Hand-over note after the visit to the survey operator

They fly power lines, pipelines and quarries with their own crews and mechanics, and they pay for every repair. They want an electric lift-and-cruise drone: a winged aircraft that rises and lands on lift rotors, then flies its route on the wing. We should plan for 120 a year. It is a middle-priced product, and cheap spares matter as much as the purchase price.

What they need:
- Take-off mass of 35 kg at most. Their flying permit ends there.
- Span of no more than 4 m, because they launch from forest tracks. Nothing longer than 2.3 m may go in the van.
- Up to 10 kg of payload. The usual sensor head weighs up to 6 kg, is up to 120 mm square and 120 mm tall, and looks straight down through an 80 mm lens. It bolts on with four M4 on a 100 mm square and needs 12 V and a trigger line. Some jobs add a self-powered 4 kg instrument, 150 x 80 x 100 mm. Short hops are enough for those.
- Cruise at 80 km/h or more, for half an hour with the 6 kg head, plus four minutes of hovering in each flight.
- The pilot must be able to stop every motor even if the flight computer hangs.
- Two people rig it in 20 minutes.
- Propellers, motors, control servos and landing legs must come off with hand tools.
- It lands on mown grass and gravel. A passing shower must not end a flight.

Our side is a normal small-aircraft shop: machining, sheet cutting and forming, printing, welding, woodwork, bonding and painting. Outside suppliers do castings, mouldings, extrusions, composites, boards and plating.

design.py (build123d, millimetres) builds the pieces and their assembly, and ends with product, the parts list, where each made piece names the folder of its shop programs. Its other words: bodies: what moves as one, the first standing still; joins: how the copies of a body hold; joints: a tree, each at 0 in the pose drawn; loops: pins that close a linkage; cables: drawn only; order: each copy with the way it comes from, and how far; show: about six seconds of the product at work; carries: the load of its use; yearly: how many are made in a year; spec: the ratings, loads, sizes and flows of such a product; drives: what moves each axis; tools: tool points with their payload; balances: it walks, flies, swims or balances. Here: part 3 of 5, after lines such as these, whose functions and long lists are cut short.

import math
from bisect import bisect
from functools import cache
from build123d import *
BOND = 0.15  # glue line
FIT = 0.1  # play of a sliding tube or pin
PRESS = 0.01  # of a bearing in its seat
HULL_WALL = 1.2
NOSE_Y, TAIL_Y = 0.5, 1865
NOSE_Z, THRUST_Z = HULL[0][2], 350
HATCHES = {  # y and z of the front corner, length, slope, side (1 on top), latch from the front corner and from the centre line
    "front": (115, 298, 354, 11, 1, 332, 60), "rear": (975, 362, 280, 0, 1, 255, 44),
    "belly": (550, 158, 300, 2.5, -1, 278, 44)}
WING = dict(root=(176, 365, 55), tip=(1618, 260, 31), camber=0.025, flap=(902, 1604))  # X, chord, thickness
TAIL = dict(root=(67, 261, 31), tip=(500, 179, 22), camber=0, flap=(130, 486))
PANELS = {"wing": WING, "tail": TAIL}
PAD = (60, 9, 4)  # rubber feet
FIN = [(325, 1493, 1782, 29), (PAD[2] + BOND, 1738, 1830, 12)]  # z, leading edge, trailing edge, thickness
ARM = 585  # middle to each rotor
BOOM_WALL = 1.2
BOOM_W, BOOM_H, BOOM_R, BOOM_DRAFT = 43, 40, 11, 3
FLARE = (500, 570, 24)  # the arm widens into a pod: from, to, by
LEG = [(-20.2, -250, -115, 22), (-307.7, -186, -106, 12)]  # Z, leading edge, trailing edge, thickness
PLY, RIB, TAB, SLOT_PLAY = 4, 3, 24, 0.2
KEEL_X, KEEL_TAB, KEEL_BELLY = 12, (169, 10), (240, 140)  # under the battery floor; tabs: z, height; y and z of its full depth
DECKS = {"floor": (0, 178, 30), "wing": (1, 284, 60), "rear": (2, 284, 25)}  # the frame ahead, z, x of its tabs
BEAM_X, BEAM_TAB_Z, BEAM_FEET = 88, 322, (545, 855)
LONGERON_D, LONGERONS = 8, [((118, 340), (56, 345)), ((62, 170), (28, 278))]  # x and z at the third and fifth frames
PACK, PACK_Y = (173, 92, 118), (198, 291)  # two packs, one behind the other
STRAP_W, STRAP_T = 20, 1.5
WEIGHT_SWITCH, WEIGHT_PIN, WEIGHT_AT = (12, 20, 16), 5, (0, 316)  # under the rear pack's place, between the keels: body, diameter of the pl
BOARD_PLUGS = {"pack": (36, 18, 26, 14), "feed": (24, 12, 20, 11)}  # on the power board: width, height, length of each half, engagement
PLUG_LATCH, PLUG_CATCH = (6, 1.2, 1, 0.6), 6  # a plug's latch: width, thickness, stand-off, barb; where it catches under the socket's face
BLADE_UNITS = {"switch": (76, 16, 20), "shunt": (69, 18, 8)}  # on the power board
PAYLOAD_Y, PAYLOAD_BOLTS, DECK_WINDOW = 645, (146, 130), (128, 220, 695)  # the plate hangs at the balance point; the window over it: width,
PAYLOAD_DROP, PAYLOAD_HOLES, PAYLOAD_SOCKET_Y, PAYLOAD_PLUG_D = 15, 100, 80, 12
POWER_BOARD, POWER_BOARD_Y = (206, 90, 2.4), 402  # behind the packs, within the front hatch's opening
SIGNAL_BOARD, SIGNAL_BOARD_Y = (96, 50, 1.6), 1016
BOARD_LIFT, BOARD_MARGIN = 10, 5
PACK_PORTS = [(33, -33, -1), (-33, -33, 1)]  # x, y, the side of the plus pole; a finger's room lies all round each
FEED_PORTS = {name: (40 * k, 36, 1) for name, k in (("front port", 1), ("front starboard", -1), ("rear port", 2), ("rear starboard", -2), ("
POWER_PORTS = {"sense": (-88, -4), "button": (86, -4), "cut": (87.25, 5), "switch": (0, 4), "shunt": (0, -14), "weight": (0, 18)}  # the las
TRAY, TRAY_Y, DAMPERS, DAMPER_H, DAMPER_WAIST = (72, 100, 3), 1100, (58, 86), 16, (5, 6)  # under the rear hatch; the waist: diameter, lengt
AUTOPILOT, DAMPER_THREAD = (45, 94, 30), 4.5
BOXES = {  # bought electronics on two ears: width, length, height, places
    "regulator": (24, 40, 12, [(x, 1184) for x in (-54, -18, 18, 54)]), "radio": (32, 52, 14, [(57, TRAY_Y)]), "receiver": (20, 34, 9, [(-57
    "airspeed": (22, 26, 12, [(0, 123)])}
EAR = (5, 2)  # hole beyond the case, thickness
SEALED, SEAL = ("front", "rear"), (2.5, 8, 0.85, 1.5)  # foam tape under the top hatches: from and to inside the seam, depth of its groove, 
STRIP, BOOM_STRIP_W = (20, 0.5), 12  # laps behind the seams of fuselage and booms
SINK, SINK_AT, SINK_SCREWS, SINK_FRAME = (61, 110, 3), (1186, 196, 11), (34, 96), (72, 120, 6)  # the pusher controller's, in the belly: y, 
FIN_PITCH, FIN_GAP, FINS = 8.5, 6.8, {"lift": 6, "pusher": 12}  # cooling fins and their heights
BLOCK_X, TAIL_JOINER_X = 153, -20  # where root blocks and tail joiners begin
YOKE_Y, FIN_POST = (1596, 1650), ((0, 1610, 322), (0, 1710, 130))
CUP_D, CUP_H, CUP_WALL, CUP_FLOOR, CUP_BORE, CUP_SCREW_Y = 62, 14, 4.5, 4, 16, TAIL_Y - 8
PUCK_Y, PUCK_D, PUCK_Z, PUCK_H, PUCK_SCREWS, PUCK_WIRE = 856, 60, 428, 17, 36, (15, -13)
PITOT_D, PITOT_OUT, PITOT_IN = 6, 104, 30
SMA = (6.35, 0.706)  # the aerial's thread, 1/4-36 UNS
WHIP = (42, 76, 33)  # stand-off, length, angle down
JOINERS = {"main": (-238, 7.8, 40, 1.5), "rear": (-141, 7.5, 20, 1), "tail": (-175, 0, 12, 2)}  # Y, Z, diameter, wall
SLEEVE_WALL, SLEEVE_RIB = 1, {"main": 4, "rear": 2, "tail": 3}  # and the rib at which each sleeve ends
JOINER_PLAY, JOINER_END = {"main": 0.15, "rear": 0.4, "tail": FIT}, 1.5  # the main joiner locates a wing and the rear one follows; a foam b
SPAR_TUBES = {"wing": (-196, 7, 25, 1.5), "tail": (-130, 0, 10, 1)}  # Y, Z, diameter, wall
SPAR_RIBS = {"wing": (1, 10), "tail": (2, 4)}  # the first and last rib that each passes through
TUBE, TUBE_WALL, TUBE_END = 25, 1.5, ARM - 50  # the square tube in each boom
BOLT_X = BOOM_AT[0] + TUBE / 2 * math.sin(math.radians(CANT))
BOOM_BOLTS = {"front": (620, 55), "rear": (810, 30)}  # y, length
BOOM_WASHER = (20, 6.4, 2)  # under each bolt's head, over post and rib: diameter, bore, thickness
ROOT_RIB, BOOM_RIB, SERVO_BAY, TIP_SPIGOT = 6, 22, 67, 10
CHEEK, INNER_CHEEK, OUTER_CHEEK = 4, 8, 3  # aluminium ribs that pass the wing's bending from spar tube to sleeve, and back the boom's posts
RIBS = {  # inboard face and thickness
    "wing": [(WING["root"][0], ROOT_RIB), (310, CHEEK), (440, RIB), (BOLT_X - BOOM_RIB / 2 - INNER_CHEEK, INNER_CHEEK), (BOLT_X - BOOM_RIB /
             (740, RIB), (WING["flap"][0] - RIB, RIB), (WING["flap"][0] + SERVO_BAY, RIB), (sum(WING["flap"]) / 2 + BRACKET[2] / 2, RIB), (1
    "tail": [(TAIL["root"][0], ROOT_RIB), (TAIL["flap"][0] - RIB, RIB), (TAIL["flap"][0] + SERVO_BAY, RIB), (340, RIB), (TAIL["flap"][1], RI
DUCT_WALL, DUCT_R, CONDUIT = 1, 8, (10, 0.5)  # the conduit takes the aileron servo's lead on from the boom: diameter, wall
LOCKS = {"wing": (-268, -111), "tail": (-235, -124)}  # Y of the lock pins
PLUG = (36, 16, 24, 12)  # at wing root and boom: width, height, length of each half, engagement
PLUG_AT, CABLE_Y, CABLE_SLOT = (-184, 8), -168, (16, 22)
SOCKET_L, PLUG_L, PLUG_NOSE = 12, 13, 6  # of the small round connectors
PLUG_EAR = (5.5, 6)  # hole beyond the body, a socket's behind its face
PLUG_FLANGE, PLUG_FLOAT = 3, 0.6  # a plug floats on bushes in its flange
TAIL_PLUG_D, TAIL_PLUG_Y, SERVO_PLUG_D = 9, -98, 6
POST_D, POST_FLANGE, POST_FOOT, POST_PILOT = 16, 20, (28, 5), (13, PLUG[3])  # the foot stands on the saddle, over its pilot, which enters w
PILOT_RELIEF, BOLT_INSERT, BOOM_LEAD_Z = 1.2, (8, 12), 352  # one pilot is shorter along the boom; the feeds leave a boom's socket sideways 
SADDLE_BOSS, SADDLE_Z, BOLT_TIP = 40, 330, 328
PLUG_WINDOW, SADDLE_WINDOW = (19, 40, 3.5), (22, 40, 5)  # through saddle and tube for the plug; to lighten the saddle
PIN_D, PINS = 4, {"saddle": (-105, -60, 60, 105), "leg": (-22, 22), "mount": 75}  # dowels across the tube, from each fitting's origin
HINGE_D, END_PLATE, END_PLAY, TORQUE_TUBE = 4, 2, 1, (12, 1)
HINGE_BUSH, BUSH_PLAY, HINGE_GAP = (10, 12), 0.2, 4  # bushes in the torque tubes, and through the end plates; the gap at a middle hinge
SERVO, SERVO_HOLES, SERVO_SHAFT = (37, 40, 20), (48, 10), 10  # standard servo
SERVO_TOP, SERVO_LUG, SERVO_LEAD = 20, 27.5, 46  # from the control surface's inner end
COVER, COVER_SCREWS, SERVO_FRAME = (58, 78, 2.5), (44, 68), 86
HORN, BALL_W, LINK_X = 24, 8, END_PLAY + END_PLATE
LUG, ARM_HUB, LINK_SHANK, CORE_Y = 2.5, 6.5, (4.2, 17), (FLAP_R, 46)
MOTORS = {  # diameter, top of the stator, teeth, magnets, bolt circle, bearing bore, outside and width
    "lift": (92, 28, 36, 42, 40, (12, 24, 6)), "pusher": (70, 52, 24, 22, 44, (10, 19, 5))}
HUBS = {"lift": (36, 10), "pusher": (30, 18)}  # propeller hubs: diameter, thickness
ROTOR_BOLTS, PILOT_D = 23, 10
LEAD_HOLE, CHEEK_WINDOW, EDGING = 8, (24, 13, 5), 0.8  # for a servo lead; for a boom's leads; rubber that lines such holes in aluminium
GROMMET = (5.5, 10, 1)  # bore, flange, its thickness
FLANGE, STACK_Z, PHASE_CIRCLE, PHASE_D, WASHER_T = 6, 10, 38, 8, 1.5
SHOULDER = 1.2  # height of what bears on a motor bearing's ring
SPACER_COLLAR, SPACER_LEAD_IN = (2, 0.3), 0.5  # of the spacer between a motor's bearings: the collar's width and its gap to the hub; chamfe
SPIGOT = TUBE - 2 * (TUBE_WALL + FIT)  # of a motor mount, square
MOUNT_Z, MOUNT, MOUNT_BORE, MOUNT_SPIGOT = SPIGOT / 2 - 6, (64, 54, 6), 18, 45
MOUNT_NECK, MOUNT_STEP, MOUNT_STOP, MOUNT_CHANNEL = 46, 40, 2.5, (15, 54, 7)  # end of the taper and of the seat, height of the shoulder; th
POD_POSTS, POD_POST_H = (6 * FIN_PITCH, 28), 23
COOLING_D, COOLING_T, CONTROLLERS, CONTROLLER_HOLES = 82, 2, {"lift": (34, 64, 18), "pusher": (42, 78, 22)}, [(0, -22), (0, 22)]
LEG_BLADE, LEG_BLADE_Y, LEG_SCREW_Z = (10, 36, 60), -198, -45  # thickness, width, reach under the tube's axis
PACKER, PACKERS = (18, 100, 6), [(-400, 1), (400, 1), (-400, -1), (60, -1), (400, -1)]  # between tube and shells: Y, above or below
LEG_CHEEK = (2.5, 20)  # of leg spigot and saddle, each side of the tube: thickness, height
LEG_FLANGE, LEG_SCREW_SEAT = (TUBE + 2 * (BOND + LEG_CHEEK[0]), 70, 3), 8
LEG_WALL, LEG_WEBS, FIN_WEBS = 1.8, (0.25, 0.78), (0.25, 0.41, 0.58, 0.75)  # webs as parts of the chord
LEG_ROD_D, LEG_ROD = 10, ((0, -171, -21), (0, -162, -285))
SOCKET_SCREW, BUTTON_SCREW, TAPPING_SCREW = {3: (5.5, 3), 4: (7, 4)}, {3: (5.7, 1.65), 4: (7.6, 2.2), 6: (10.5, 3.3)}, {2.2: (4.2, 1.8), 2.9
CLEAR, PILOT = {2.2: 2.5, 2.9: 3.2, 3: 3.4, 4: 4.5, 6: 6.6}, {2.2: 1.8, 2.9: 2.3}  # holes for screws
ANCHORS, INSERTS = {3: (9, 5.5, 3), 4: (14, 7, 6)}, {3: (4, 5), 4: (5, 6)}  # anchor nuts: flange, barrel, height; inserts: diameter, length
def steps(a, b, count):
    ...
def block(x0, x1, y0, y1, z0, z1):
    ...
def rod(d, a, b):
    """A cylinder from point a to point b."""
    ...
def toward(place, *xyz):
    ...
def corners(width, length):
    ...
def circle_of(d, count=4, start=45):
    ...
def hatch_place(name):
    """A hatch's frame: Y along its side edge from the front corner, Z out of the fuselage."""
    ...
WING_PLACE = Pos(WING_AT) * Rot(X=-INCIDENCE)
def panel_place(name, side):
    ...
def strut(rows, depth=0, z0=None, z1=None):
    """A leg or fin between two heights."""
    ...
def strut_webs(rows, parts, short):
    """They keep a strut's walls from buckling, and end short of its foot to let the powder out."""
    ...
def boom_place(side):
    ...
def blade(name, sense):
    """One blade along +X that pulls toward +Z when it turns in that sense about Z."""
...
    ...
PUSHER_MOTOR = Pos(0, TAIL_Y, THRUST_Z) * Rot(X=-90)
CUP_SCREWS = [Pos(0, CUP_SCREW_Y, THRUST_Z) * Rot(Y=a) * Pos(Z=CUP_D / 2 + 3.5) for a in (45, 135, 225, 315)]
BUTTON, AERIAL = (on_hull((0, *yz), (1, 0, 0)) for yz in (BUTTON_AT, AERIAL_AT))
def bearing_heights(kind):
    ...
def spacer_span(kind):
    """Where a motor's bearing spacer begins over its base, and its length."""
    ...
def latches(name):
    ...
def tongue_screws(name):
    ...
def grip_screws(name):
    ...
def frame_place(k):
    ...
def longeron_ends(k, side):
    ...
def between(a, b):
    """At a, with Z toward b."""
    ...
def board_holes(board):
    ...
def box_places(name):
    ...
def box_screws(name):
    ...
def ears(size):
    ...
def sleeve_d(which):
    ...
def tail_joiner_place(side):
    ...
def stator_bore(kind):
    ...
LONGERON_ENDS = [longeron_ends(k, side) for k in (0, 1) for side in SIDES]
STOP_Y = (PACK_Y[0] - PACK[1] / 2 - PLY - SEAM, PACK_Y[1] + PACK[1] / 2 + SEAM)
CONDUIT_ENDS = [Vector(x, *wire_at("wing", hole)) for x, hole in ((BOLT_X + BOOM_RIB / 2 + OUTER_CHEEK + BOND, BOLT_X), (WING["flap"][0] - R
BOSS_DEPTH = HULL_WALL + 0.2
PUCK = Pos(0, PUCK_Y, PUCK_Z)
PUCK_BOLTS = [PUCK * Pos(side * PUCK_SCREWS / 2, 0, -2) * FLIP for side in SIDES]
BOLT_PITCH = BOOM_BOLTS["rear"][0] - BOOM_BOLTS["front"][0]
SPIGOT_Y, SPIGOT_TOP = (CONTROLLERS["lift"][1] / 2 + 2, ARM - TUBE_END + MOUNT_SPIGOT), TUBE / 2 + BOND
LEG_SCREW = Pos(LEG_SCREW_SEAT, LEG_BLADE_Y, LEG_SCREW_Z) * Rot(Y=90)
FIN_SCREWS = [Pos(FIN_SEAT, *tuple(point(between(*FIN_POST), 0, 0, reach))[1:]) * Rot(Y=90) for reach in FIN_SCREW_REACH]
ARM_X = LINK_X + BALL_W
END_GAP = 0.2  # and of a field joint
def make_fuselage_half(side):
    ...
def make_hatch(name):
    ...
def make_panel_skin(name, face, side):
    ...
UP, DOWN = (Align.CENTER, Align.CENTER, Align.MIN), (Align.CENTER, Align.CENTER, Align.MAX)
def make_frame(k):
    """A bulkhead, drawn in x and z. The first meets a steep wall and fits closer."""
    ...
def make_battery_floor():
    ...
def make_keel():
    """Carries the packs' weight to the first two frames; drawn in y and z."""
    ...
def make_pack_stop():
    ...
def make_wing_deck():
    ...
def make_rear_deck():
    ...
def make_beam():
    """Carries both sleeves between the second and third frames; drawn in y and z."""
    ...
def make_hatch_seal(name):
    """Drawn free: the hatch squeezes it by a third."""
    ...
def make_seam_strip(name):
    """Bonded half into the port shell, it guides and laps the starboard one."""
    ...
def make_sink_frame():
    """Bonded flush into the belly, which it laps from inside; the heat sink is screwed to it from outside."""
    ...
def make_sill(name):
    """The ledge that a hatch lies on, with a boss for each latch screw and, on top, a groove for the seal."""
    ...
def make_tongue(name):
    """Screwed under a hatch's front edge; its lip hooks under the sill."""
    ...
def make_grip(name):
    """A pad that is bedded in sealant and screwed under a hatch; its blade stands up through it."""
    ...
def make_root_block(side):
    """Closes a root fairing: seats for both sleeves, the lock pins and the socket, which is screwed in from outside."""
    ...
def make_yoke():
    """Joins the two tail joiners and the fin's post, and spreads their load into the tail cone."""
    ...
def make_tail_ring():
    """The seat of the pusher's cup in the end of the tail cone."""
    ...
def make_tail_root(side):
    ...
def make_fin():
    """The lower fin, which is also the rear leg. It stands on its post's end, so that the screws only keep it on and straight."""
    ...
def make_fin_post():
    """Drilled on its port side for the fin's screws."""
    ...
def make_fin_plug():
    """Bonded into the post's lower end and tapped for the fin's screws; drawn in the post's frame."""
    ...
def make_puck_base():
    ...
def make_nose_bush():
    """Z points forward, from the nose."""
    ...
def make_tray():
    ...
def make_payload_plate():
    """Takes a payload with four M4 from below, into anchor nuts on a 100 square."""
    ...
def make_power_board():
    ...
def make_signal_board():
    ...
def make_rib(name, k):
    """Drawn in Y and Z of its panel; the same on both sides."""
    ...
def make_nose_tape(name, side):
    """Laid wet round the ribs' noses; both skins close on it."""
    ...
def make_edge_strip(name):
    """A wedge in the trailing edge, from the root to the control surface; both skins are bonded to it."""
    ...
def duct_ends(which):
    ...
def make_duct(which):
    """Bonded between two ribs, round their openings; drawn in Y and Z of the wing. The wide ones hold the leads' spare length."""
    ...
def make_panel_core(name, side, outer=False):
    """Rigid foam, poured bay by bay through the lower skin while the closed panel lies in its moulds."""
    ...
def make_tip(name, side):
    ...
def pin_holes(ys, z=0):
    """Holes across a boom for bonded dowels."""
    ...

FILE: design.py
@cache
def make_motor_mount():
    """A plate that tapers into a channel, in the pod's frame. The channel's flanks stop against the tube's end, and the leads run between them."""
    (width, length, thick), (start, end), shoulder = MOUNT, SPIGOT_Y, ARM - TUBE_END
    with BuildPart() as mount:
        with BuildSketch(Plane.XY.offset(SPIGOT / 2)) as plan:
            half = [(width / 2, -length / 2), (width / 2, length / 2), (SPIGOT / 2, MOUNT_NECK), (SPIGOT / 2, end)]
            Polygon(*half, *((-x, y) for x, y in half[::-1]), align=None)
            fillet(plan.vertices().filter_by_position(Axis.Y, -length, MOUNT_NECK + 1), 6)
            fillet(plan.vertices().group_by(Axis.Y)[-1], 3)
            Circle(MOUNT_BORE / 2, mode=Mode.SUBTRACT)
            with Locations(*circle_of(MOTORS["lift"][4])):
                Circle(CLEAR[4] / 2, mode=Mode.SUBTRACT)
            with Locations(*corners(*POD_POSTS)):
                Circle(1.5, mode=Mode.SUBTRACT)
        extrude(amount=MOUNT_Z - thick - SPIGOT / 2)
        add(block(-width, width, -length, MOUNT_STEP, MOUNT_Z, SPIGOT), mode=Mode.SUBTRACT)
        with BuildSketch(Plane.XY.offset(MOUNT_Z - thick)), Locations((0, (start + end) / 2)):
            RectangleRounded(SPIGOT, end - start, 3)
            Rectangle(MOUNT_CHANNEL[0], end, mode=Mode.SUBTRACT)
        extrude(amount=thick - MOUNT_Z - SPIGOT / 2 - MOUNT_STOP)
        add(block(-width, width, shoulder, end, -SPIGOT, -SPIGOT / 2), mode=Mode.SUBTRACT)
        with BuildSketch(Plane.XY.offset(MOUNT_CHANNEL[2])), Locations((0, end)):
            RectangleRounded(MOUNT_CHANNEL[0], 2 * (end - MOUNT_CHANNEL[1]), 5.5)
        extrude(amount=-SPIGOT, mode=Mode.SUBTRACT)
        add(pin_holes([PINS["mount"]]), mode=Mode.SUBTRACT)
    return mount.part


@cache
def make_packer():
    with BuildPart() as packer:
        with BuildSketch():
            RectangleRounded(*PACKER[:2], 3)
        extrude(amount=PACKER[2])
    return packer.part


def fin_channels(width):
    """X of the gaps between cooling fins."""
    count = int((width + FIN_GAP) / 2 / FIN_PITCH)
    return [k * FIN_PITCH for k in range(-count, count + 1)]


def finned(outline, base, height, screws):
    """A controller's plate above Z = 0, with fins below it that lie along the flight; its screws stand between them."""
    with BuildPart() as plate:
        extrude(outline, amount=base)
        extrude(outline, amount=-height)
        with Locations(*((x, 0) for x in fin_channels(outline.bounding_box().size.X))):
            Box(FIN_GAP, 200, height, align=DOWN, mode=Mode.SUBTRACT)
        with Locations(*screws, *CONTROLLER_HOLES):
            Hole(CLEAR[3] / 2, base)
    return plate.part


@cache
def make_cooling_plate():
    with BuildSketch() as outline:
        Circle(COOLING_D / 2)
    return finned(outline.sketch, COOLING_T, FINS["lift"], corners(*POD_POSTS))


def make_heat_sink():
    with BuildSketch() as outline:
        RectangleRounded(*SINK[:2], 3)
    return finned(outline.sketch, SINK[2], FINS["pusher"], corners(*SINK_SCREWS))

def saddle_windows():
    """Y, width, length and corner radius."""
    return [(0, *PLUG_WINDOW), *((end * (BOLT_PITCH - SADDLE_BOSS - SADDLE_WINDOW[1]) / 2, *SADDLE_WINDOW) for end in (-1, 1))]


@cache
def make_saddle():
    """A channel that is bonded and pinned over the tube, about whose axis it is drawn. Its top is level, with a pilot for each post."""
    length, top, d = BOLT_PITCH + SADDLE_BOSS, Plane(SADDLE_TOP), POST_PILOT[0] - FIT
    with BuildPart() as saddle:
        with Locations((0, 0, SPIGOT_TOP - LEG_CHEEK[1])):
            Box(LEG_FLANGE[0], length, 2 * TUBE, align=UP)
        Box(2 * SPIGOT_TOP, length, 2 * SPIGOT_TOP, mode=Mode.SUBTRACT)
        split(bisect_by=top, keep=Keep.BOTTOM)
        with BuildSketch(top):
            with Locations((0, -BOLT_PITCH / 2)):
                Circle(d / 2)
            with Locations((0, BOLT_PITCH / 2)):
                SlotOverall(d, d - PILOT_RELIEF)
        pilots = extrude(amount=POST_PILOT[1], mode=Mode.PRIVATE)
        add([pilot.chamfer(0.6, None, pilot.faces().sort_by(Axis.Z)[-1].edges()) for pilot in pilots.solids()])
        with BuildSketch(top):
            for y, *size in saddle_windows():
                with Locations((0, y)):
                    RectangleRounded(*size)
            with GridLocations(0, BOLT_PITCH, 1, 2):
                Circle(BOLT_INSERT[0] / 2)
            with Locations(*(ear[::-1] for ear in ears(PLUG))):
                Circle(1.5)
        extrude(amount=POST_PILOT[1] + 1, both=True, mode=Mode.SUBTRACT)
        add(pin_holes(PINS["saddle"]), mode=Mode.SUBTRACT)
    return saddle.part


@cache
def make_leg_spigot():
    """A channel that is bonded and pinned round the tube from below, Z = 0 on its floor, and the leg's blade."""
    with BuildPart() as spigot:
        with BuildSketch(Plane.XY.offset(LEG_CHEEK[1])):
            RectangleRounded(*LEG_FLANGE[:2], 1.5)
        extrude(amount=-LEG_CHEEK[1] - LEG_FLANGE[2])
        Box(TUBE + 2 * BOND, LEG_FLANGE[1], LEG_CHEEK[1], align=UP, mode=Mode.SUBTRACT)
        with BuildSketch():
            RectangleRounded(*LEG_BLADE[:2], 3)
        extrude(amount=SPIGOT_TOP - LEG_BLADE[2])
        with Locations(Plane.YZ.shift_origin((0, 0, LEG_SCREW_Z + SPIGOT_TOP))):
            Hole(2)
        add(pin_holes(PINS["leg"], SPIGOT_TOP), mode=Mode.SUBTRACT)
    return spigot.part


@cache
def make_leg():
    """The blade stands on its socket's floor, so that the screw only keeps the leg on."""
    socket, spar, reach = LEG[0][0] + LEG_BLADE[2], between(*LEG_ROD), math.dist(*LEG_ROD)
    with BuildPart() as pockets:
        add(strut(LEG, LEG_WALL, LEG[0][0] + 1, LEG[1][0] + 4))
        add(strut_webs(LEG, LEG_WEBS, 90), mode=Mode.SUBTRACT)
        add(block(-20, 20, LEG_BLADE_Y - LEG_BLADE[1] / 2 - 3, LEG_ROD[0][1], -LEG_BLADE[2] - 7, 0), mode=Mode.SUBTRACT)
        with BuildSketch(Plane.YZ):
            SlotCenterPoint((Vector(LEG_ROD[0][1:]) + Vector(LEG_ROD[1][1:])) / 2, LEG_ROD[0][1:], LEG_ROD_D + 3)
        extrude(amount=20, both=True, mode=Mode.SUBTRACT)
    with BuildPart() as leg:
        add(strut(LEG))
        add(pockets.part, mode=Mode.SUBTRACT)
        with BuildSketch(Plane.XY.offset(LEG[0][0])), Locations((0, LEG_BLADE_Y)):
            RectangleRounded(LEG_BLADE[0] + 2 * FIT, LEG_BLADE[1] + 4 * FIT, 3)
        extrude(amount=-socket, mode=Mode.SUBTRACT)
        with Locations(spar * Pos(Z=reach)):
            Cylinder(LEG_ROD_D / 2 + FIT, reach + 5, align=DOWN, mode=Mode.SUBTRACT)
        with Locations(LEG_SCREW):
            Cylinder(4, 10, align=UP, mode=Mode.SUBTRACT)
            Cylinder(CLEAR[4] / 2, LEG_SCREW_SEAT, align=DOWN, mode=Mode.SUBTRACT)
    return leg.part


def make_motor_cup():
    """The pusher's firewall; Z = 0 under the motor."""
    with BuildPart() as cup:
        Cylinder(CUP_D / 2, CUP_H, align=DOWN)
        chamfer(cup.edges().group_by(Axis.Z)[0], 0.5)
        with Locations((0, 0, -CUP_FLOOR)):
            Cylinder(CUP_D / 2 - CUP_WALL, CUP_H, align=DOWN, mode=Mode.SUBTRACT)
        Hole(CUP_BORE / 2)
        with Locations(*circle_of(MOTORS["pusher"][4], start=0)):
            Hole(CLEAR[4] / 2)
        with Locations(*circle_of(PHASE_CIRCLE)):
            Hole(PHASE_D / 2)
        with Locations(*(PUSHER_MOTOR.inverse() * place for place in CUP_SCREWS)):
            Hole(1.5, 10)
    return cup.part


@cache
def make_clamp_plate():
    with BuildPart() as plate:
        with BuildSketch():
            Circle(HUBS["lift"][0] / 2 - 1)
            Circle(PILOT_D / 2 + FIT, mode=Mode.SUBTRACT)
            with Locations(*circle_of(ROTOR_BOLTS)):
                Circle(CLEAR[3] / 2, mode=Mode.SUBTRACT)
        extrude(amount=COOLING_T)
    return plate.part


# ---------------------------------------------------------------- bought units

@cache
def make_motor_base(kind):
    """Flange, bearing hub and stator carrier."""
    _, top, _, _, bolts, (_, od, width) = MOTORS[kind]
    hub, seat, flange, web = od / 2 + 3, stator_bore(kind) / 2, bolts / 2 + 6, (STACK_Z + top) / 2
    bore = (od - PRESS) / 2
    outline = [(bore, 0), (flange, 0), (flange, FLANGE), (hub, FLANGE), (hub, web - 1), (seat - 2, web - 1), (seat - 2, STACK_Z - 1), (seat + 1, STACK_Z - 1), (seat + 1, STACK_Z),
               (seat, STACK_Z), (seat, top - 1), (seat - 2, top - 1), (seat - 2, web + 1), (hub, web + 1), (hub, top + 1), (bore, top + 1),
               (bore, top + 1 - width), (bore - SHOULDER, top + 1 - width), (bore - SHOULDER, width), (bore, width)]
    with BuildPart() as base:
        with BuildSketch(Plane.XZ):
            Polygon(*outline, align=None)
        revolve()
        with Locations(*circle_of(bolts)):
            Cylinder(2, FLANGE, align=UP, mode=Mode.SUBTRACT)
    return base.part


@cache
def make_stator(kind):
    """The toothed stack with its coils."""
    d, top, teeth = MOTORS[kind][:3]
    bore, tip = stator_bore(kind) / 2, d / 2 - 4.5
    pitch = 2 * math.pi * (bore + 2.5) / teeth
    with BuildPart() as stator:
        with BuildSketch(Plane.XY.offset(STACK_Z)):
            Circle(bore + 2.5)
            with PolarLocations((bore + tip) / 2, teeth):
                Rectangle(tip - bore, pitch - 0.6)
            Circle(bore, mode=Mode.SUBTRACT)
        extrude(amount=top - 1 - STACK_Z)
    return stator.part


@cache
def make_bell(kind):
    """The vented cap that carries the magnet ring, with its shaft and propeller seat."""
    d, top, *_, (bore, _, _) = MOTORS[kind]
    rim, cap, seat, hub = d / 2, top + 3, hub_seat(kind), HUBS[kind][0] / 2
    stud = seat + HUBS[kind][1] + (COOLING_T if kind == "lift" else 16)
    outline = [(0, FIT), (bore / 2, FIT), (bore / 2, top + 1), (bore / 2 + SHOULDER, top + 1), (bore / 2 + SHOULDER, cap), (rim - 4, cap), (rim - 4, top), (rim - 2, top), (rim - 2, cap - 1),
               (rim, cap - 1), (rim, cap + 1), (rim - 2, cap + 3), (hub + 3, cap + 3), (hub, cap + 6), (hub, seat), (PILOT_D / 2, seat), (PILOT_D / 2, stud), (0, stud)]
    with BuildPart() as bell:
        with BuildSketch(Plane.XZ):
            Polygon(*outline, align=None)
        revolve()
        with BuildSketch(Plane.XY.offset(cap)):
            Circle(hub + 12)
            Circle(hub + 7, mode=Mode.SUBTRACT)
            with PolarLocations(rim / 2, 6):
                Rectangle(rim, 6, mode=Mode.SUBTRACT)
        extrude(amount=3, mode=Mode.SUBTRACT)
        Cylinder(2, 12, align=UP, mode=Mode.SUBTRACT)
        if kind == "lift":
            with Locations(*((x, y, seat) for x, y in circle_of(ROTOR_BOLTS))):
                Cylinder(1.5, 7.5, align=DOWN, mode=Mode.SUBTRACT)
    return bell.part


@cache
def make_magnet_ring(kind):
    """The steel ring round the stator, lined with magnets."""
    d, top, _, magnets = MOTORS[kind][:4]
    with BuildPart() as ring:
        with Locations((0, 0, STACK_Z - 2)):
            add(make_tube(d, 2 - FIT / 4, top + 4 - STACK_Z))
        with BuildSketch(Plane.XY.offset(STACK_Z)), PolarLocations(d / 2 - 2.9, magnets):
            Rectangle(2.2, 4.6 * (d / 2 - 3) / magnets)
        extrude(amount=top - 1 - STACK_Z)
    return ring.part


def make_bearing_ring(kind, outer):
    bore, od, width = MOTORS[kind][5]
    race = round(bore + 0.32 * (od - bore), 1)
    return make_tube(od, (od - race - FIT) / 2, width) if outer else make_tube(race, (race - bore) / 2, width)


@cache
def make_bearing_spacer(kind):
    """Between the inner rings, matched to the hub's shoulders within 0.02: it takes the force of press and end screw past the balls. Its collar centres it until the shaft is in."""
    (bore, od, _), (_, length), (collar, gap) = MOTORS[kind][5], spacer_span(kind), SPACER_COLLAR
    with BuildPart() as spacer:
        with BuildSketch():
            Circle(bore / 2 + SHOULDER)
        extrude(amount=length)
        with BuildSketch(Plane.XY.offset(length / 2)):
            Circle(od / 2 - SHOULDER - gap)
        extrude(amount=collar / 2, both=True)
        Hole((bore + FIT) / 2)
        chamfer(spacer.edges().filter_by(GeomType.CIRCLE).group_by(SortBy.RADIUS)[0], SPACER_LEAD_IN)
    return spacer.part


@cache
def make_propeller(kind, sense):
    d, thick = HUBS[kind]
    with BuildPart() as propeller:
        Cylinder(d / 2, thick)
        with PolarLocations(0, 2):
            add(blade(kind, sense))
        Hole((PILOT_D + FIT) / 2)
        if kind == "lift":
            with Locations(*circle_of(ROTOR_BOLTS)):
                Hole(1.6)
    return propeller.part


@cache
def make_controller(kind):
    with BuildPart() as case:
        Box(*CONTROLLERS[kind], align=UP)
        fillet(case.edges().filter_by(Axis.Z), 3)
        with Locations(*CONTROLLER_HOLES):
            Cylinder(1.5, 6, align=UP, mode=Mode.SUBTRACT)
    return case.part


@cache
def make_box(name):
    """Cased electronics on a plate with two ears."""
    width, length, height, _ = BOXES[name]
    with BuildPart() as case:
        Box(width, length, height, align=UP)
        fillet(case.edges().filter_by(Axis.Z), 2)
        with BuildSketch():
            SlotCenterToCenter(length + 2 * EAR[0], 9, 90)
            with GridLocations(0, length + 2 * EAR[0], 1, 2):
                Circle(CLEAR[3] / 2, mode=Mode.SUBTRACT)
        extrude(amount=EAR[1])
    return case.part


def make_autopilot():
    """A carrier board in its case, with the sensor cube on top."""
    width, length, height = AUTOPILOT
    with BuildPart() as unit:
        Box(width, length, height / 2, align=UP)
        Box(width - 6, width - 6, height, align=UP)
        fillet(unit.edges().filter_by(Axis.Z), 3)
    return unit.part


def make_pack():
    with BuildPart() as pack:
        Box(*PACK, align=UP)
        fillet(pack.edges().filter_by(Axis.Y), 6)
    return pack.part


@cache
def make_strap():
    """A loop of webbing round a pack and the floor."""
    width, height = PACK[0], PACK[2] + PLY
    with BuildPart() as strap:
        with BuildSketch(Plane.XZ), Locations((0, height / 2)):
            RectangleRounded(width + 2 * STRAP_T, height + 2 * STRAP_T, 1 + STRAP_T)
            RectangleRounded(width, height, 1, mode=Mode.SUBTRACT)
        extrude(amount=STRAP_W / 2, both=True)
    return strap.part


@cache
def connector_body(size, plug):
    """A keyed plug (its body above Z = 0) or socket (below)."""
    width, height = (side - 4 - 2 * FIT * plug for side in size[:2])
    with BuildPart() as half:
        Box(*size[:3], align=UP if plug else DOWN)
        chamfer(half.edges().filter_by(Axis.Y).group_by(Axis.Z)[-plug], 1.6)
        with BuildSketch() as nose:
            Rectangle(width, height)
            chamfer(nose.vertices().group_by(Axis.X)[-1], 2.5)
        extrude(amount=-size[3] - 0.5 * (not plug), mode=Mode.ADD if plug else Mode.SUBTRACT)
        if plug:
            chamfer(half.edges().group_by(Axis.Z)[0], 1)
    return half.part


@cache
def make_joint_connector(plug):
    """The flanges of both halves are screwed on from the mating side."""
    with BuildPart() as half:
        add(connector_body(PLUG, plug))
        with BuildSketch(Plane.XY.offset(0 if plug else -EAR_Z)):
            SlotCenterToCenter(PLUG[0] + 2 * PLUG_EAR[0], 9)
            Rectangle(PLUG[0] - 1, PLUG[1], mode=Mode.SUBTRACT)
            with Locations(*ears(PLUG)):
                Circle(CLEAR[3] / 2, mode=Mode.SUBTRACT)
        extrude(amount=PLUG_FLANGE if plug else EAR[1])
    return half.part


@cache
def make_board_connector(kind, plug):
    """The plug has ribs to grip, and a rocking latch that hooks under a ramp on the socket until its tab is pinched."""
    size, (width, thick, off, barb) = BOARD_PLUGS[kind], PLUG_LATCH
    face, ramp, catch = size[1] / 2, off - 2 * FIT, -PLUG_CATCH - FIT
    arm, top, root = face + off, size[2] - 2, size[2] / 3
    latch = [(face, root), (arm, root), (arm, catch), (face + ramp - barb, catch), (face + ramp - barb, catch - 1), (arm, catch - 3),
             (arm + thick, catch - 3), (arm + thick, top), (arm, top), (arm, root + 2), (face, root + 2)]
    with BuildPart() as half:
        add(connector_body(size, plug))
        with BuildSketch(Plane.YZ):
            Polygon(*(latch if plug else [(face, -PLUG_CATCH), (face + ramp, -PLUG_CATCH), (face + ramp, 1 - PLUG_CATCH), (face, 4 - PLUG_CATCH)]), align=None)
        extrude(amount=width / 2, both=True)
        if plug:
            with Locations(*((0, 0, top - 2 - 4 * k) for k in range(3))):
                Box(size[0] + 2, size[1] - 4, 1.5)
    return half.part


@cache
def make_round_connector(d, plug, play=FIT):
    with BuildPart() as half:
        Cylinder(d / 2, PLUG_L if plug else SOCKET_L, align=UP if plug else DOWN)
        Cylinder(d / 3 - play * plug, PLUG_NOSE - 0.5 * plug, align=DOWN, mode=Mode.ADD if plug else Mode.SUBTRACT)
    return half.part


def make_blade_unit(name):
    """The main switch or the shunt."""
    with BuildPart() as case:
        Box(*BLADE_UNITS[name], align=UP)
        fillet(case.edges().filter_by(Axis.Z), 2)
    return case.part


def spline_section():
    """The 25 teeth of a servo's shaft."""
    return Face(Wire.make_polygon([(r * math.cos(t), r * math.sin(t)) for k, t in enumerate(steps(0, 2 * math.pi, 50)[:-1]) for r in [3 - 0.3 * (k % 2)]]))


@cache
def make_servo():
    """X runs along the shaft, into the case."""
    with BuildPart() as case:
        with BuildSketch(Plane.YZ.offset(SERVO_TOP)), Locations((-SERVO_SHAFT, 0)):
            RectangleRounded(*SERVO[1:], 1.5)
        extrude(amount=SERVO[0])
        with BuildSketch(Plane.YZ.offset(SERVO_LUG)), Locations((-SERVO_SHAFT, 0)):
            RectangleRounded(SERVO_HOLES[0] + 7, SERVO[2] - 2, 1.5)
            with Locations(*corners(*SERVO_HOLES)):
                Circle(CLEAR[2.9] / 2, mode=Mode.SUBTRACT)
        extrude(amount=LUG)
        add(rod(6 + FIT, (SERVO_TOP, 0, 0), (SERVO_TOP + 10, 0, 0)), mode=Mode.SUBTRACT)
    return case.part


@cache
def make_servo_output():
    with BuildPart() as shaft:
        add(rod(6, (ARM_X + ARM_HUB, 0, 0), (SERVO_TOP + 10 - FIT, 0, 0)))
        extrude(Plane.YZ.offset(ARM_X + 2) * spline_section(), ARM_HUB - 2, (1, 0, 0))
        add(rod(3, (ARM_X, 0, 0), (ARM_X + 8, 0, 0)), mode=Mode.SUBTRACT)
    return shaft.part


@cache
def make_servo_arm():
    with BuildPart() as arm:
        with BuildSketch(Plane.YZ.offset(ARM_X)):
            SlotCenterPoint((0, -HORN / 2), (0, 0), 8)
            with Locations((0, -HORN)):
                Circle(1.5, mode=Mode.SUBTRACT)
        extrude(amount=3)
        add(rod(11, (ARM_X, 0, 0), (ARM_X + ARM_HUB, 0, 0)))
        extrude(Plane.YZ.offset(ARM_X + 2) * spline_section(), ARM_HUB, (1, 0, 0), mode=Mode.SUBTRACT)
        add(rod(3.2, (0, 0, 0), (SERVO_TOP, 0, 0)), mode=Mode.SUBTRACT)
    return arm.part


@cache
def make_link_ball():
    with BuildPart() as ball:
        Sphere(3.5, rotation=(0, 90, 0))
        Cylinder(2.4, BALL_W, rotation=(0, 90, 0))
        Cylinder(1.55, 2 * BALL_W, rotation=(0, 90, 0), mode=Mode.SUBTRACT)
    return ball.part


@cache
def make_link_eye():
    with BuildPart() as eye:
        Cylinder(5, 3.5, rotation=(0, 90, 0))
        with Locations((0, 0, LINK_SHANK[0])):
            Cylinder(2.75, LINK_SHANK[1] - LINK_SHANK[0], align=UP)
        Sphere(3.53, rotation=(0, 90, 0), mode=Mode.SUBTRACT)
        with Locations((0, 0, LINK_SHANK[1])):
            Cylinder(1.5, 11, align=DOWN, mode=Mode.SUBTRACT)
    return eye.part


def make_puck():
    """The satellite receiver and compass."""
    with BuildPart() as puck:
        Cylinder(PUCK_D / 2, PUCK_H, align=UP)
        fillet(puck.edges().group_by(Axis.Z)[-1], 7)
        with GridLocations(PUCK_SCREWS, 0, 2, 1):
            Cylinder(1.5, 6, align=UP, mode=Mode.SUBTRACT)
    return puck.part


def make_pitot():
    """Z points forward, from the nose; two hose tails at the back."""
    with BuildPart() as probe:
        with Locations((0, 0, -PITOT_IN)):
            Cylinder(PITOT_D / 2, PITOT_IN + PITOT_OUT, align=UP)
            fillet(probe.edges().group_by(Axis.Z)[-1], 2)
            with GridLocations(3.4, 0, 2, 1):
                Cylinder(1, 8, align=DOWN)
        with Locations((0, 0, PITOT_OUT)):
            Hole(0.8, 10)
    return probe.part


def make_weight_switch():
    """Bonded under the battery floor; drawn pressed, with its plunger flush with the floor's top."""
    with BuildPart() as switch:
        Box(*WEIGHT_SWITCH, align=DOWN)
        Cylinder(WEIGHT_PIN / 2, PLY, align=UP)
    return switch.part


def make_button():
    with BuildPart() as button:
        Cylinder(8, 1.5, align=UP)
        Cylinder(5, 3, align=UP)
        Cylinder(6, 16, align=DOWN)
    return button.part


def make_aerial():
    """A stud, a knuckle and a whip that is turned forward and down."""
    knuckle = Vector(0, 0, WHIP[0])
    way = toward(AERIAL.inverse(), 0, -math.cos(math.radians(WHIP[2])), -math.sin(math.radians(WHIP[2])))
    with BuildPart() as aerial:
        Cylinder(SMA[0] / 2, 10, align=DOWN)
        Cylinder(5, WHIP[0], align=UP)
        with Locations(knuckle):
            Sphere(6)
        with Locations(between(knuckle, knuckle + way)):
            Cone(4.5, 3.5, WHIP[1], align=UP)
    return aerial.part


# ---------------------------------------------------------------- standard parts

@cache
def make_tube(d, wall, length):
    """Also washers, bushes and bearing rings; a rod if the wall is half the diameter."""
    with BuildPart() as tube:
        with BuildSketch():
            Circle(d / 2)
            if wall < d / 2:
                Circle(d / 2 - wall, mode=Mode.SUBTRACT)
        extrude(amount=length)
    return tube.part


@cache
def make_boom_tube():
    """Drilled for the dowels, with a window on top through which the leads enter."""
    with BuildPart() as tube:
        with BuildSketch(Plane.XZ):
            RectangleRounded(TUBE, TUBE, TUBE_WALL)
            Rectangle(TUBE - 2 * TUBE_WALL, TUBE - 2 * TUBE_WALL, mode=Mode.SUBTRACT)
        extrude(amount=TUBE_END, both=True)
        with BuildSketch(), Locations((0, SADDLE_Y)):
            RectangleRounded(*PLUG_WINDOW)
        extrude(amount=TUBE, mode=Mode.SUBTRACT)
        add(pin_holes(FITTING_PINS + MOUNT_PINS), mode=Mode.SUBTRACT)
    return tube.part


@cache
def make_boom_strip():
    """Laps the seam of a boom's shells from inside, on their +X side, and springs against both."""
    half, x = BOOM_STRIP_W / 2, BOOM_W / 2 - BOOM_WALL + FIT / 2
    edge = x - half * math.tan(math.radians(BOOM_DRAFT))
    with BuildPart() as strip:
        with BuildSketch(Plane.XZ):
            Polygon((edge, -half), (x, 0), (edge, half), (edge - STRIP[1], half), (x - STRIP[1], 0), (edge - STRIP[1], -half), align=None)
        extrude(amount=FLARE[0], both=True)
    return strip.part


def screw(heads, d, length, edge):
    across, high = heads[d]
    with BuildPart() as bolt:
        Cylinder(across / 2, high, align=UP)
        fillet(bolt.edges().group_by(Axis.Z)[-1], edge * high)
        Cylinder(d / 2, length, align=DOWN)
        with BuildSketch(Plane.XY.offset(high)):
            RegularPolygon(0.33 * d, 6, major_radius=False)
        extrude(amount=-high / 2, mode=Mode.SUBTRACT)
    return bolt.part


@cache
def make_socket_screw(d, length):
    return screw(SOCKET_SCREW, d, length, 0.1)


@cache
def make_button_screw(d, length):
    return screw(BUTTON_SCREW, d, length, 0.8)


@cache
def make_tapping_screw(d, length):
    return screw(TAPPING_SCREW, d, length, 0.5)


@cache
def make_nut(d, flats, height):
    with BuildPart() as nut:
        with BuildSketch():
            RegularPolygon(flats / 2, 6, major_radius=False)
            Circle(d / 2, mode=Mode.SUBTRACT)
        extrude(amount=height)
    return nut.part


@cache
def make_pillar(d, flats, height, stud):
    """A hexagon spacer under Z = 0, tapped below, with a stud above."""
    with BuildPart() as pillar:
        with BuildSketch():
            RegularPolygon(flats / 2, 6, major_radius=False)
        extrude(amount=-height)
        Cylinder(d / 2, stud, align=UP)
        with Locations((0, 0, -height)):
            Cylinder(d / 2, 2.5 * d, align=UP, mode=Mode.SUBTRACT)
    return pillar.part


@cache
def make_anchor_nut(d):
    flange, barrel, height = ANCHORS[d]
    with BuildPart() as nut:
        Cylinder(flange / 2, 0.8, align=UP)
        Cylinder(barrel / 2, height, align=UP)
        Hole(d / 2)
    return nut.part


@cache
def make_damper():
    """A waist of soft gel between two caps that are tapped M3."""
    with BuildPart() as damper:
        Cylinder(5, DAMPER_H, align=UP)
        with Locations((0, 0, DAMPER_H / 2)):
            Cylinder(6, DAMPER_WAIST[1], mode=Mode.SUBTRACT)
            Cylinder(DAMPER_WAIST[0] / 2, DAMPER_WAIST[1])
        with Locations((0, 0, 0), (0, 0, DAMPER_H)):
            Cylinder(1.5, 2 * DAMPER_THREAD, mode=Mode.SUBTRACT)
    return damper.part


@cache
def make_insert(d):
    with BuildPart() as insert:
        Cylinder(INSERTS[d][0] / 2, INSERTS[d][1], align=DOWN)
        Hole(d / 2)
    return insert.part


@cache
def make_grommet():
    with BuildPart() as grommet:
        Cylinder(PHASE_D / 2, CUP_FLOOR - BOND, align=UP)
        Cylinder(GROMMET[1] / 2, GROMMET[2], align=DOWN)
        Hole(GROMMET[0] / 2)
    return grommet.part


def make_rib_grommet():
    with BuildPart() as grommet:
        with BuildSketch(), Locations((CABLE_Y, PLUG_AT[1])):
            SlotOverall(CABLE_SLOT[1], CABLE_SLOT[0], 90)
            SlotOverall(CABLE_SLOT[1] - 2 * EDGING, CABLE_SLOT[0] - 2 * EDGING, 90, mode=Mode.SUBTRACT)
        extrude(amount=CHEEK)
    return grommet.part


def make_cheek_grommet():
    with BuildPart() as grommet:
        with BuildSketch(), Locations(in_wing(BOOM_PLUG_Y, BOOM_LEAD_Z)):
            RectangleRounded(*CHEEK_WINDOW)
            RectangleRounded(CHEEK_WINDOW[0] - 2 * EDGING, CHEEK_WINDOW[1] - 2 * EDGING, CHEEK_WINDOW[2] - EDGING, mode=Mode.SUBTRACT)
        extrude(amount=INNER_CHEEK)
    return grommet.part


def make_lead_grommet():
    """Takes the aileron servo's lead through the boom rib and both its cheeks."""
    with BuildPart() as grommet:
        Cylinder(LEAD_HOLE / 2, INNER_CHEEK + BOOM_RIB + OUTER_CHEEK, align=UP)
        Hole(LEAD_HOLE / 2 - EDGING)
    return grommet.part


def make_pushrod(name):
    with BuildPart() as pushrod:
        Cylinder(1.5, rod_length(name), align=DOWN)
    return pushrod.part


def make_shaft_washer(kind):
    d = MOTORS[kind][5][0] + 2 * SHOULDER
    return make_tube(d, (d - 4.3) / 2, WASHER_T)


def make_buffer(which):
    """Drawn as the joiner squeezes it."""
    return make_tube(JOINERS[which][2], JOINERS[which][2] / 2, JOINER_END)


def make_conduit():
    return make_tube(*CONDUIT, math.dist(*CONDUIT_ENDS))


def make_boom_washer():
    d, bore, thick = BOOM_WASHER
    return make_tube(d, (d - bore) / 2, thick)


def make_spar_tube(name):
    return make_tube(*SPAR_TUBES[name][2:], spar_tube_length(name))


def make_joiner(which, length, sleeve=False):
    """A carbon joiner with a lead-in at each end, or the sleeve in which it slides."""
    if sleeve:
        return make_tube(sleeve_d(which), SLEEVE_WALL, length)
    with BuildPart() as joiner:
        add(make_tube(*JOINERS[which][2:], length))
        chamfer(joiner.edges().filter_by(GeomType.CIRCLE).group_by(SortBy.RADIUS)[-1], 0.5)
    return joiner.part


# ---------------------------------------------------------------- places of the fasteners and repeated pieces

def span_of(name):
    return PANELS[name]["flap"][1] - PANELS[name]["flap"][0]


def sleeve_length(which):
    name = "tail" if which == "tail" else "wing"
    return round(RIBS[name][SLEEVE_RIB[which]][0] - PANELS[name]["root"][0], 1)


def joiner_length(which):
    reach = RIBS["tail" if which == "tail" else "wing"][SLEEVE_RIB[which]][0]
    return reach - 1 - TAIL_JOINER_X if which == "tail" else round(2 * (reach - JOINER_END))


def buffer_place(which, side):
    return outboard("wing", side, RIBS["wing"][SLEEVE_RIB[which]][0] - JOINER_END, *JOINERS[which][:2])


def spar_tube_length(name):
    first, last = (RIBS[name][k] for k in SPAR_RIBS[name])
    return sum(last) - first[0]


def spar_tube_place(name, side):
    return outboard(name, side, RIBS[name][SPAR_RIBS[name][0]][0], *SPAR_TUBES[name][:2])


def duct_place(which, side):
    return at("wing", side, duct_ends(which)[side < 0]) * Location(Plane.YZ)


def conduit_place(side):
    return between(*(at("wing", side, *end).position for end in CONDUIT_ENDS))


def edge_strip_place(name, side):
    return at(name, side, (PANELS[name]["root"][0] + PANELS[name]["flap"][0]) / 2)


def post_top(which, side):
    return Pos(side * BOLT_X, BOOM_BOLTS[which][0], post_size(which)[0])


def longeron_length(k):
    return round(math.dist(*longeron_ends(k, 1)))


def across(which, length):
    """For a tube that lies across the fuselage."""
    return outboard("wing", 1, -length / 2, *JOINERS[which][:2])


def plate_place(name, side, x):
    """For an end plate that lies x from a control surface's inner end."""
    return flap_place(name, side, x + END_PLATE * (side < 0)) * Location(Plane.YZ)


def torque_tubes(name):
    """Where each length of a control surface's tube begins, from the surface's middle."""
    half = flap_length(name) / 2
    return [(x, half - HINGE_GAP / 2) for x in (-half, HINGE_GAP / 2)] if name == "wing" else [(-half, 2 * half)]


def hinge_bushes(name):
    """Where each bush begins: one through each end plate, and one each side of a middle hinge."""
    ends = [-span_of(name) / 2 + BUSH_PLAY, span_of(name) / 2 - BUSH_PLAY - HINGE_BUSH[1]]
    return ends + [-HINGE_GAP / 2 - HINGE_BUSH[1], HINGE_GAP / 2] * (name == "wing")


def along_flap(name, side, x):
    """On the hinge line, x outboard of the surface's middle, Z along the span."""
    return flap_place(name, side) * Rot(Y=90 * side) * Pos(Z=x)


def across_boom(side, y, length):
    return boom_place(side) * Pos(length / 2, y) * INBOARD


def under(place, spots, z):
    """For screws that are driven from below."""
    return [place * Pos(x, y, z) * FLIP for x, y in spots]


def over(place, spots, z):
    return [place * Pos(x, y, z) for x, y in spots]


CENTRE_SLEEVE = 2 * (WING["root"][0] - END_GAP)
FIN_POST_LENGTH = round(math.dist(*FIN_POST))
LATCHES = [place for name in HATCHES for place in latches(name)]
GRIP_BOLTS = [place for name in SEALED for place in grip_screws(name)]
TONGUE_BOLTS = [place for name in HATCHES for place in tongue_screws(name)]
NOSE_PLACE = Pos(0, NOSE_Y, NOSE_Z) * Rot(X=90)
ROOT_JOINTS = [outboard("wing", side, WING["root"][0] - PLUG_FLANGE, *PLUG_AT) * Rot(Z=90) for side in SIDES]
BOOM_JOINTS = [Pos(side * BOLT_X, BOOM_PLUG_Y, BOOM_JOINT_Z) * Rot(Z=90) * FLIP for side in SIDES]
TAIL_JOINTS = [outboard("tail", side, TAIL["root"][0], TAIL_PLUG_Y) for side in SIDES]
SERVO_JOINTS = [outboard(name, side, PANELS[name]["flap"][0], *wire_at(name, PANELS[name]["flap"][0] - RIB)) for name, side in SURFACES]
SOCKET_BOLTS = [p for joint in [root * Pos(Z=-END_GAP) for root in ROOT_JOINTS] + BOOM_JOINTS for p in over(joint, ears(PLUG), -PLUG_EAR[1])]
PLUG_BOLTS = [p for joint in ROOT_JOINTS + BOOM_JOINTS for p in under(joint, ears(PLUG), 0)]
SADDLES = [boom_place(side) * Pos(Y=SADDLE_Y) * Rot(Z=90 - 90 * side) for side in SIDES]
FITTING_PINS = [SADDLE_Y + y for y in PINS["saddle"]] + [LEG_BLADE_Y + y for y in PINS["leg"]]
MOUNT_PINS, PIN_LENGTHS = [end * (ARM - PINS["mount"]) for end in (-1, 1)], {"fitting": 30, "mount": 24}
SINK_BOLTS = under(SINK_PLACE, corners(*SINK_SCREWS), -SINK[2])
LOCK_BOLTS = [lock_screw_place(name, side, y) for name, side in SURFACES for y in LOCKS[name]]
PAYLOAD_SEAT = Pos(0, PAYLOAD_Y, DECKS["wing"][1])
PAYLOAD_PLACE = PAYLOAD_SEAT * Pos(Z=-PAYLOAD_DROP - PLY)
PAYLOAD_SOCKET = PAYLOAD_PLACE * Pos(0, PAYLOAD_SOCKET_Y, -3) * FLIP

POWER_PLACE, SIGNAL_PLACE = Pos(0, POWER_BOARD_Y, FLOOR_TOP + BOARD_LIFT), Pos(0, SIGNAL_BOARD_Y, DECK_TOP + BOARD_LIFT)
MAIN_JOINTS, FEED_JOINTS = ([POWER_PLACE * Pos(x, y, POWER_BOARD[2] + BOARD_PLUGS[kind][2]) * Rot(Z=90 - 90 * plus) for x, y, plus in ports]
                            for kind, ports in (("pack", PACK_PORTS), ("feed", FEED_PORTS.values())))
TRAY_PLACE = Pos(0, TRAY_Y, DECK_TOP + DAMPER_H)
BOARDS = [(POWER_PLACE, POWER_BOARD, PLY), (SIGNAL_PLACE, SIGNAL_BOARD, PLY)]
BOX_BOLTS = [place for name in BOXES for place in box_screws(name)]
BAYS = [bay_place(name, side) * Pos(X=side * SERVO_BAY / 2) for name, side in SURFACES]
COVER_BOLTS = [place for bay in BAYS for place in under(bay, corners(*COVER_SCREWS), -COVER[2])]
SERVOS, ARMS, LINKS = ([place(*surface) for surface in SURFACES] for place in (servo_place, arm_place, link_places))
INBOARD = Rot(Y=-90)
SERVO_BOLTS = [servo * Pos(SERVO_LUG, y - SERVO_SHAFT, z) * INBOARD for servo in SERVOS for y, z in corners(*SERVO_HOLES)]
FEET = [boom_place(side) * Pos(0, LEG[1][1] + PAD[0] / 2 + 3, LEG[1][0] - BOND - PAD[2]) for side in SIDES] + [Pos(Y=FIN[1][1] + PAD[0] / 2 + 4)]
PHASE_HOLES = circle_of(PHASE_CIRCLE)[1:]
ROTOR_TOP = hub_seat("lift") + HUBS["lift"][1]
PUSHER_TOP = hub_seat("pusher") + HUBS["pusher"][1]


def bearings(places, kind):
    return [place * Pos(Z=z) for place in places for z in bearing_heights(kind)]


if __name__ == "__main__":
    assembly = Compound(children=[
        Pos() * make_fuselage_half(1),  # Port fuselage half-1
        Pos() * make_fuselage_half(-1),  # Starboard fuselage half-1
        hatch_place("front") * make_hatch("front"),  # Front hatch-1
        hatch_place("rear") * make_hatch("rear"),  # Rear hatch-1
        hatch_place("belly") * make_hatch("belly"),  # Belly hatch-1
        hatch_place("front") * make_sill("front"),  # Front sill-1
        hatch_place("rear") * make_sill("rear"),  # Rear sill-1
        hatch_place("belly") * make_sill("belly"),  # Belly sill-1
        hatch_place("front") * make_hatch_seal("front"),  # Front hatch seal-1
        hatch_place("rear") * make_hatch_seal("rear"),  # Rear hatch seal-1
        Pos() * make_seam_strip("Back"),  # Back seam strip-1
        Pos() * make_seam_strip("Upper cone"),  # Upper cone seam strip-1
        Pos() * make_seam_strip("Upper tail"),  # Upper tail seam strip-1
        Pos() * make_seam_strip("Chin"),  # Chin seam strip-1
        Pos() * make_seam_strip("Belly"),  # Belly seam strip-1
        Pos() * make_seam_strip("Lower cone"),  # Lower cone seam strip-1
        hatch_place("front") * make_tongue("front"),  # Front tongue-1
        hatch_place("rear") * make_tongue("rear"),  # Rear tongue-1
        hatch_place("belly") * make_tongue("belly"),  # Belly tongue-1
        *[place * make_tapping_screw(2.2, 6.5) for place in TONGUE_BOLTS],  # Tongue screw
        hatch_place("front") * make_grip("front"),  # Front grip-1
        hatch_place("rear") * make_grip("rear"),  # Rear grip-1
        *[place * make_tapping_screw(2.2, 6.5) for place in GRIP_BOLTS],  # Grip screw
        *[place * Pos(Z=-BOSS_DEPTH) * make_insert(4) for place in LATCHES],  # Latch insert
        *[place * make_button_screw(4, 8) for place in LATCHES],  # Latch screw
        frame_place(0) * make_frame(0),  # Nose frame-1
        frame_place(1) * make_frame(1),  # Front frame-1
        frame_place(2) * make_frame(2),  # Middle frame-1
        frame_place(3) * make_frame(3),  # Rear frame-1
        frame_place(4) * make_frame(4),  # Tail frame-1
        Pos(Z=DECKS["floor"][1]) * make_battery_floor(),  # Battery floor-1
        *[Location(Plane.YZ.offset(side * KEEL_X - PLY / 2)) * make_keel() for side in SIDES],  # Keel
        *[Pos(0, y + PLY, FLOOR_TOP) * Rot(X=90) * make_pack_stop() for y in STOP_Y],  # Pack stop
        Pos(Z=DECKS["wing"][1]) * make_wing_deck(),  # Wing deck-1
        Pos(Z=DECKS["rear"][1]) * make_rear_deck(),  # Rear deck-1
        *[Location(Plane.YZ.offset(side * BEAM_X - PLY / 2)) * make_beam() for side in SIDES],  # Beam
        *[between(*ends) * make_tube(LONGERON_D, 1, longeron_length(0)) for ends in LONGERON_ENDS[:2]],  # Upper longeron
        *[between(*ends) * make_tube(LONGERON_D, 1, longeron_length(1)) for ends in LONGERON_ENDS[2:]],  # Lower longeron
        across("main", CENTRE_SLEEVE) * make_joiner("main", CENTRE_SLEEVE, True),  # Main centre sleeve-1
        across("rear", CENTRE_SLEEVE) * make_joiner("rear", CENTRE_SLEEVE, True),  # Rear centre sleeve-1
        across("main", joiner_length("main")) * make_joiner("main", joiner_length("main")),  # Main joiner-1
        across("rear", joiner_length("rear")) * make_joiner("rear", joiner_length("rear")),  # Rear joiner-1
        WING_PLACE * make_root_block(1),  # Port root block-1
        WING_PLACE * make_root_block(-1),  # Starboard root block-1
        Pos() * make_yoke(),  # Tail yoke-1
        Pos() * make_tail_ring(),  # Tail ring-1
        *[tail_joiner_place(side) * make_joiner("tail", joiner_length("tail")) for side in SIDES],  # Tail joiner
        panel_place("tail", 1) * make_tail_root(1),  # Port tail root-1
        panel_place("tail", -1) * make_tail_root(-1),  # Starboard tail root-1
        between(*FIN_POST) * make_fin_post(),  # Fin post-1
        between(*FIN_POST) * make_fin_plug(),  # Fin plug-1
        *[place * make_button_screw(4, 12) for place in FIN_SCREWS],  # Fin screw
        Pos() * make_fin(),  # Fin-1
        NOSE_PLACE * make_nose_bush(),  # Nose bush-1
        NOSE_PLACE * make_pitot(),  # Pitot-1
        Pos() * make_puck_base(),  # Puck base-1
        PUCK * make_puck(),  # Satellite puck-1
        *[place * make_button_screw(3, 6) for place in PUCK_BOLTS],  # Puck screw
        BUTTON * make_button(),  # Arming button-1
        BUTTON * Pos(Z=-LINER - 2) * make_nut(12, 14, 2),  # Button nut-1
        AERIAL * make_aerial(),  # Aerial-1
        AERIAL * Pos(Z=-HULL_WALL - FIT - 2) * make_nut(SMA[0], 8, 2),  # Aerial nut-1

        *[place * make_anchor_nut(4) for place in over(PAYLOAD_SEAT, corners(*PAYLOAD_BOLTS), PLY)],  # Anchor nut
        *[place * make_pillar(4, 7, PAYLOAD_DROP, 10) for place in over(PAYLOAD_SEAT, corners(*PAYLOAD_BOLTS), 0)],  # Payload pillar
        PAYLOAD_PLACE * make_payload_plate(),  # Payload plate-1
        *[place * make_anchor_nut(4) for place in over(PAYLOAD_PLACE, corners(PAYLOAD_HOLES, PAYLOAD_HOLES), PLY)],  # Payload nut
        *[place * make_socket_screw(4, 12) for place in under(PAYLOAD_PLACE, corners(*PAYLOAD_BOLTS), 0)],  # Payload screw
        PAYLOAD_SOCKET * make_round_connector(PAYLOAD_PLUG_D, False),  # Payload socket-1
        POWER_PLACE * make_power_board(),  # Power board-1
        POWER_PLACE * Pos(*POWER_PORTS["switch"], POWER_BOARD[2]) * make_blade_unit("switch"),  # Main switch-1
        POWER_PLACE * Pos(*POWER_PORTS["shunt"], POWER_BOARD[2]) * make_blade_unit("shunt"),  # Shunt-1
        SIGNAL_PLACE * make_signal_board(),  # Signal board-1
        *[place * make_nut(3, 5.5, BOARD_LIFT) for seat, board, _ in BOARDS for place in over(seat, board_holes(board), -BOARD_LIFT)],  # Board spacer
        *[place * make_button_screw(3, 6) for seat, board, _ in BOARDS for place in over(seat, board_holes(board), board[2])],  # Board screw
        *[place * make_button_screw(3, 8) for seat, board, deck in BOARDS for place in under(seat, board_holes(board), -BOARD_LIFT - deck)],  # Spacer screw
        *[place * make_damper() for place in over(TRAY_PLACE, corners(*DAMPERS), -DAMPER_H)],  # Damper
        *[place * make_button_screw(3, 6) for place in over(TRAY_PLACE, corners(*DAMPERS), TRAY[2])],  # Tray screw
        *[place * make_button_screw(3, 8) for place in under(TRAY_PLACE, corners(*DAMPERS), -DAMPER_H - PLY)],  # Damper screw
        TRAY_PLACE * make_tray(),  # Autopilot tray-1
        TRAY_PLACE * Pos(Z=TRAY[2]) * make_autopilot(),  # Autopilot-1
        box_places("regulator")[0] * make_box("regulator"),  # Servo regulator-1
        *[place * make_box("regulator") for place in box_places("regulator")[1:3]],  # Avionics regulator
        box_places("regulator")[3] * make_box("regulator"),  # Payload regulator-1
        box_places("radio")[0] * make_box("radio"),  # Telemetry radio-1
        box_places("receiver")[0] * make_box("receiver"),  # Receiver-1
        SINK_PLACE * make_controller("pusher"),  # Pusher controller-1
        SINK_PLACE * Pos(Z=-SINK[2]) * make_heat_sink(),  # Heat sink-1
        SINK_PLACE * make_sink_frame(),  # Sink frame-1
        *[place * make_button_screw(3, 8) for place in SINK_BOLTS + under(SINK_PLACE, CONTROLLER_HOLES, -SINK[2])],  # Sink screw
        *[place * Pos(Z=-SINK[2]) * make_insert(3) for place in SINK_BOLTS],  # Sink insert
        box_places("airspeed")[0] * make_box("airspeed"),  # Airspeed sensor-1
        *[place * make_button_screw(3, 10) for place in BOX_BOLTS],  # Box screw
        *[place * Pos(Z=-EAR[1] - PLY) * FLIP * make_anchor_nut(3) for place in BOX_BOLTS],  # Box nut
        Pos(*WEIGHT_AT, DECKS["floor"][1]) * make_weight_switch(),  # Weight switch-1
        *[Pos(0, y, FLOOR_TOP) * make_pack() for y in PACK_Y],  # Battery pack
        *[Pos(0, y, DECKS["floor"][1]) * make_strap() for y in PACK_Y],  # Strap
        *[place * make_board_connector("pack", False) for place in MAIN_JOINTS],  # Main socket
        *[place * make_board_connector("pack", True) for place in MAIN_JOINTS],  # Main plug
        *[place * make_board_connector("feed", False) for place in FEED_JOINTS],  # Feed socket
        *[place * make_board_connector("feed", True) for place in FEED_JOINTS],  # Feed plug
        *[place * Pos(Z=-END_GAP) * make_joint_connector(False) for place in ROOT_JOINTS],  # Root socket
        *[place * make_joint_connector(True) for place in ROOT_JOINTS],  # Root plug
        *[place * make_joint_connector(False) for place in BOOM_JOINTS],  # Boom socket
        *[place * make_joint_connector(True) for place in BOOM_JOINTS],  # Boom plug
        *[place * Pos(Z=-END_GAP) * make_round_connector(TAIL_PLUG_D, False) for place in TAIL_JOINTS],  # Tail socket
        *[place * make_round_connector(TAIL_PLUG_D, True) for place in TAIL_JOINTS],  # Tail plug
        *[place * make_round_connector(SERVO_PLUG_D, False) for place in SERVO_JOINTS],  # Servo socket
        *[place * make_round_connector(SERVO_PLUG_D, True, -0.01) for place in SERVO_JOINTS],  # Servo plug
        *[place * make_button_screw(3, 6) for place in SOCKET_BOLTS],  # Socket screw
        *[place * Pos(Z=-EAR[1]) * make_insert(3) for place in SOCKET_BOLTS[:4]],  # Socket insert
        *[place * make_button_screw(3, 8) for place in PLUG_BOLTS],  # Plug screw
        *[place * make_insert(3) for place in [p * Pos(Z=-PLUG_FLANGE) for p in PLUG_BOLTS[:4]] + [p * Pos(Z=-EAR[1]) for p in SOCKET_BOLTS[4:]]],  # Plug insert

        WING_PLACE * make_panel_skin("wing", 1, 1),  # Port wing upper skin-1
        WING_PLACE * make_panel_skin("wing", -1, 1),  # Port wing lower skin-1
        WING_PLACE * make_panel_skin("wing", 1, -1),  # Starboard wing upper skin-1
        WING_PLACE * make_panel_skin("wing", -1, -1),  # Starboard wing lower skin-1
        WING_PLACE * make_panel_core("wing", 1),  # Port wing core-1
        WING_PLACE * make_panel_core("wing", -1),  # Starboard wing core-1
        WING_PLACE * make_panel_core("wing", 1, outer=True),  # Port outer wing core-1
        WING_PLACE * make_panel_core("wing", -1, outer=True),  # Starboard outer wing core-1
        WING_PLACE * make_nose_tape("wing", 1),  # Port wing nose tape-1
        WING_PLACE * make_nose_tape("wing", -1),  # Starboard wing nose tape-1
        *[edge_strip_place("wing", side) * make_edge_strip("wing") for side in SIDES],  # Wing edge strip
        *[duct_place("Root", side) * make_duct("Root") for side in SIDES],  # Root duct
        *[duct_place("Middle", side) * make_duct("Middle") for side in SIDES],  # Middle duct
        *[duct_place("Boom", side) * make_duct("Boom") for side in SIDES],  # Boom duct
        *[conduit_place(side) * make_conduit() for side in SIDES],  # Lead conduit
        WING_PLACE * make_tip("wing", 1),  # Port wing tip-1
        WING_PLACE * make_tip("wing", -1),  # Starboard wing tip-1
        *[rib_place("wing", side, 0) * make_rib("wing", 0) for side in SIDES],  # Wing root rib
        *[rib_place("wing", side, 1) * make_rib("wing", 1) for side in SIDES],  # Wing rib A
        *[rib_place("wing", side, 2) * make_rib("wing", 2) for side in SIDES],  # Wing rib B
        *[rib_place("wing", side, 3) * make_rib("wing", 3) for side in SIDES],  # Inner boom cheek
        *[rib_place("wing", side, 4) * make_rib("wing", 4) for side in SIDES],  # Boom rib
        *[rib_place("wing", side, 5) * make_rib("wing", 5) for side in SIDES],  # Outer boom cheek
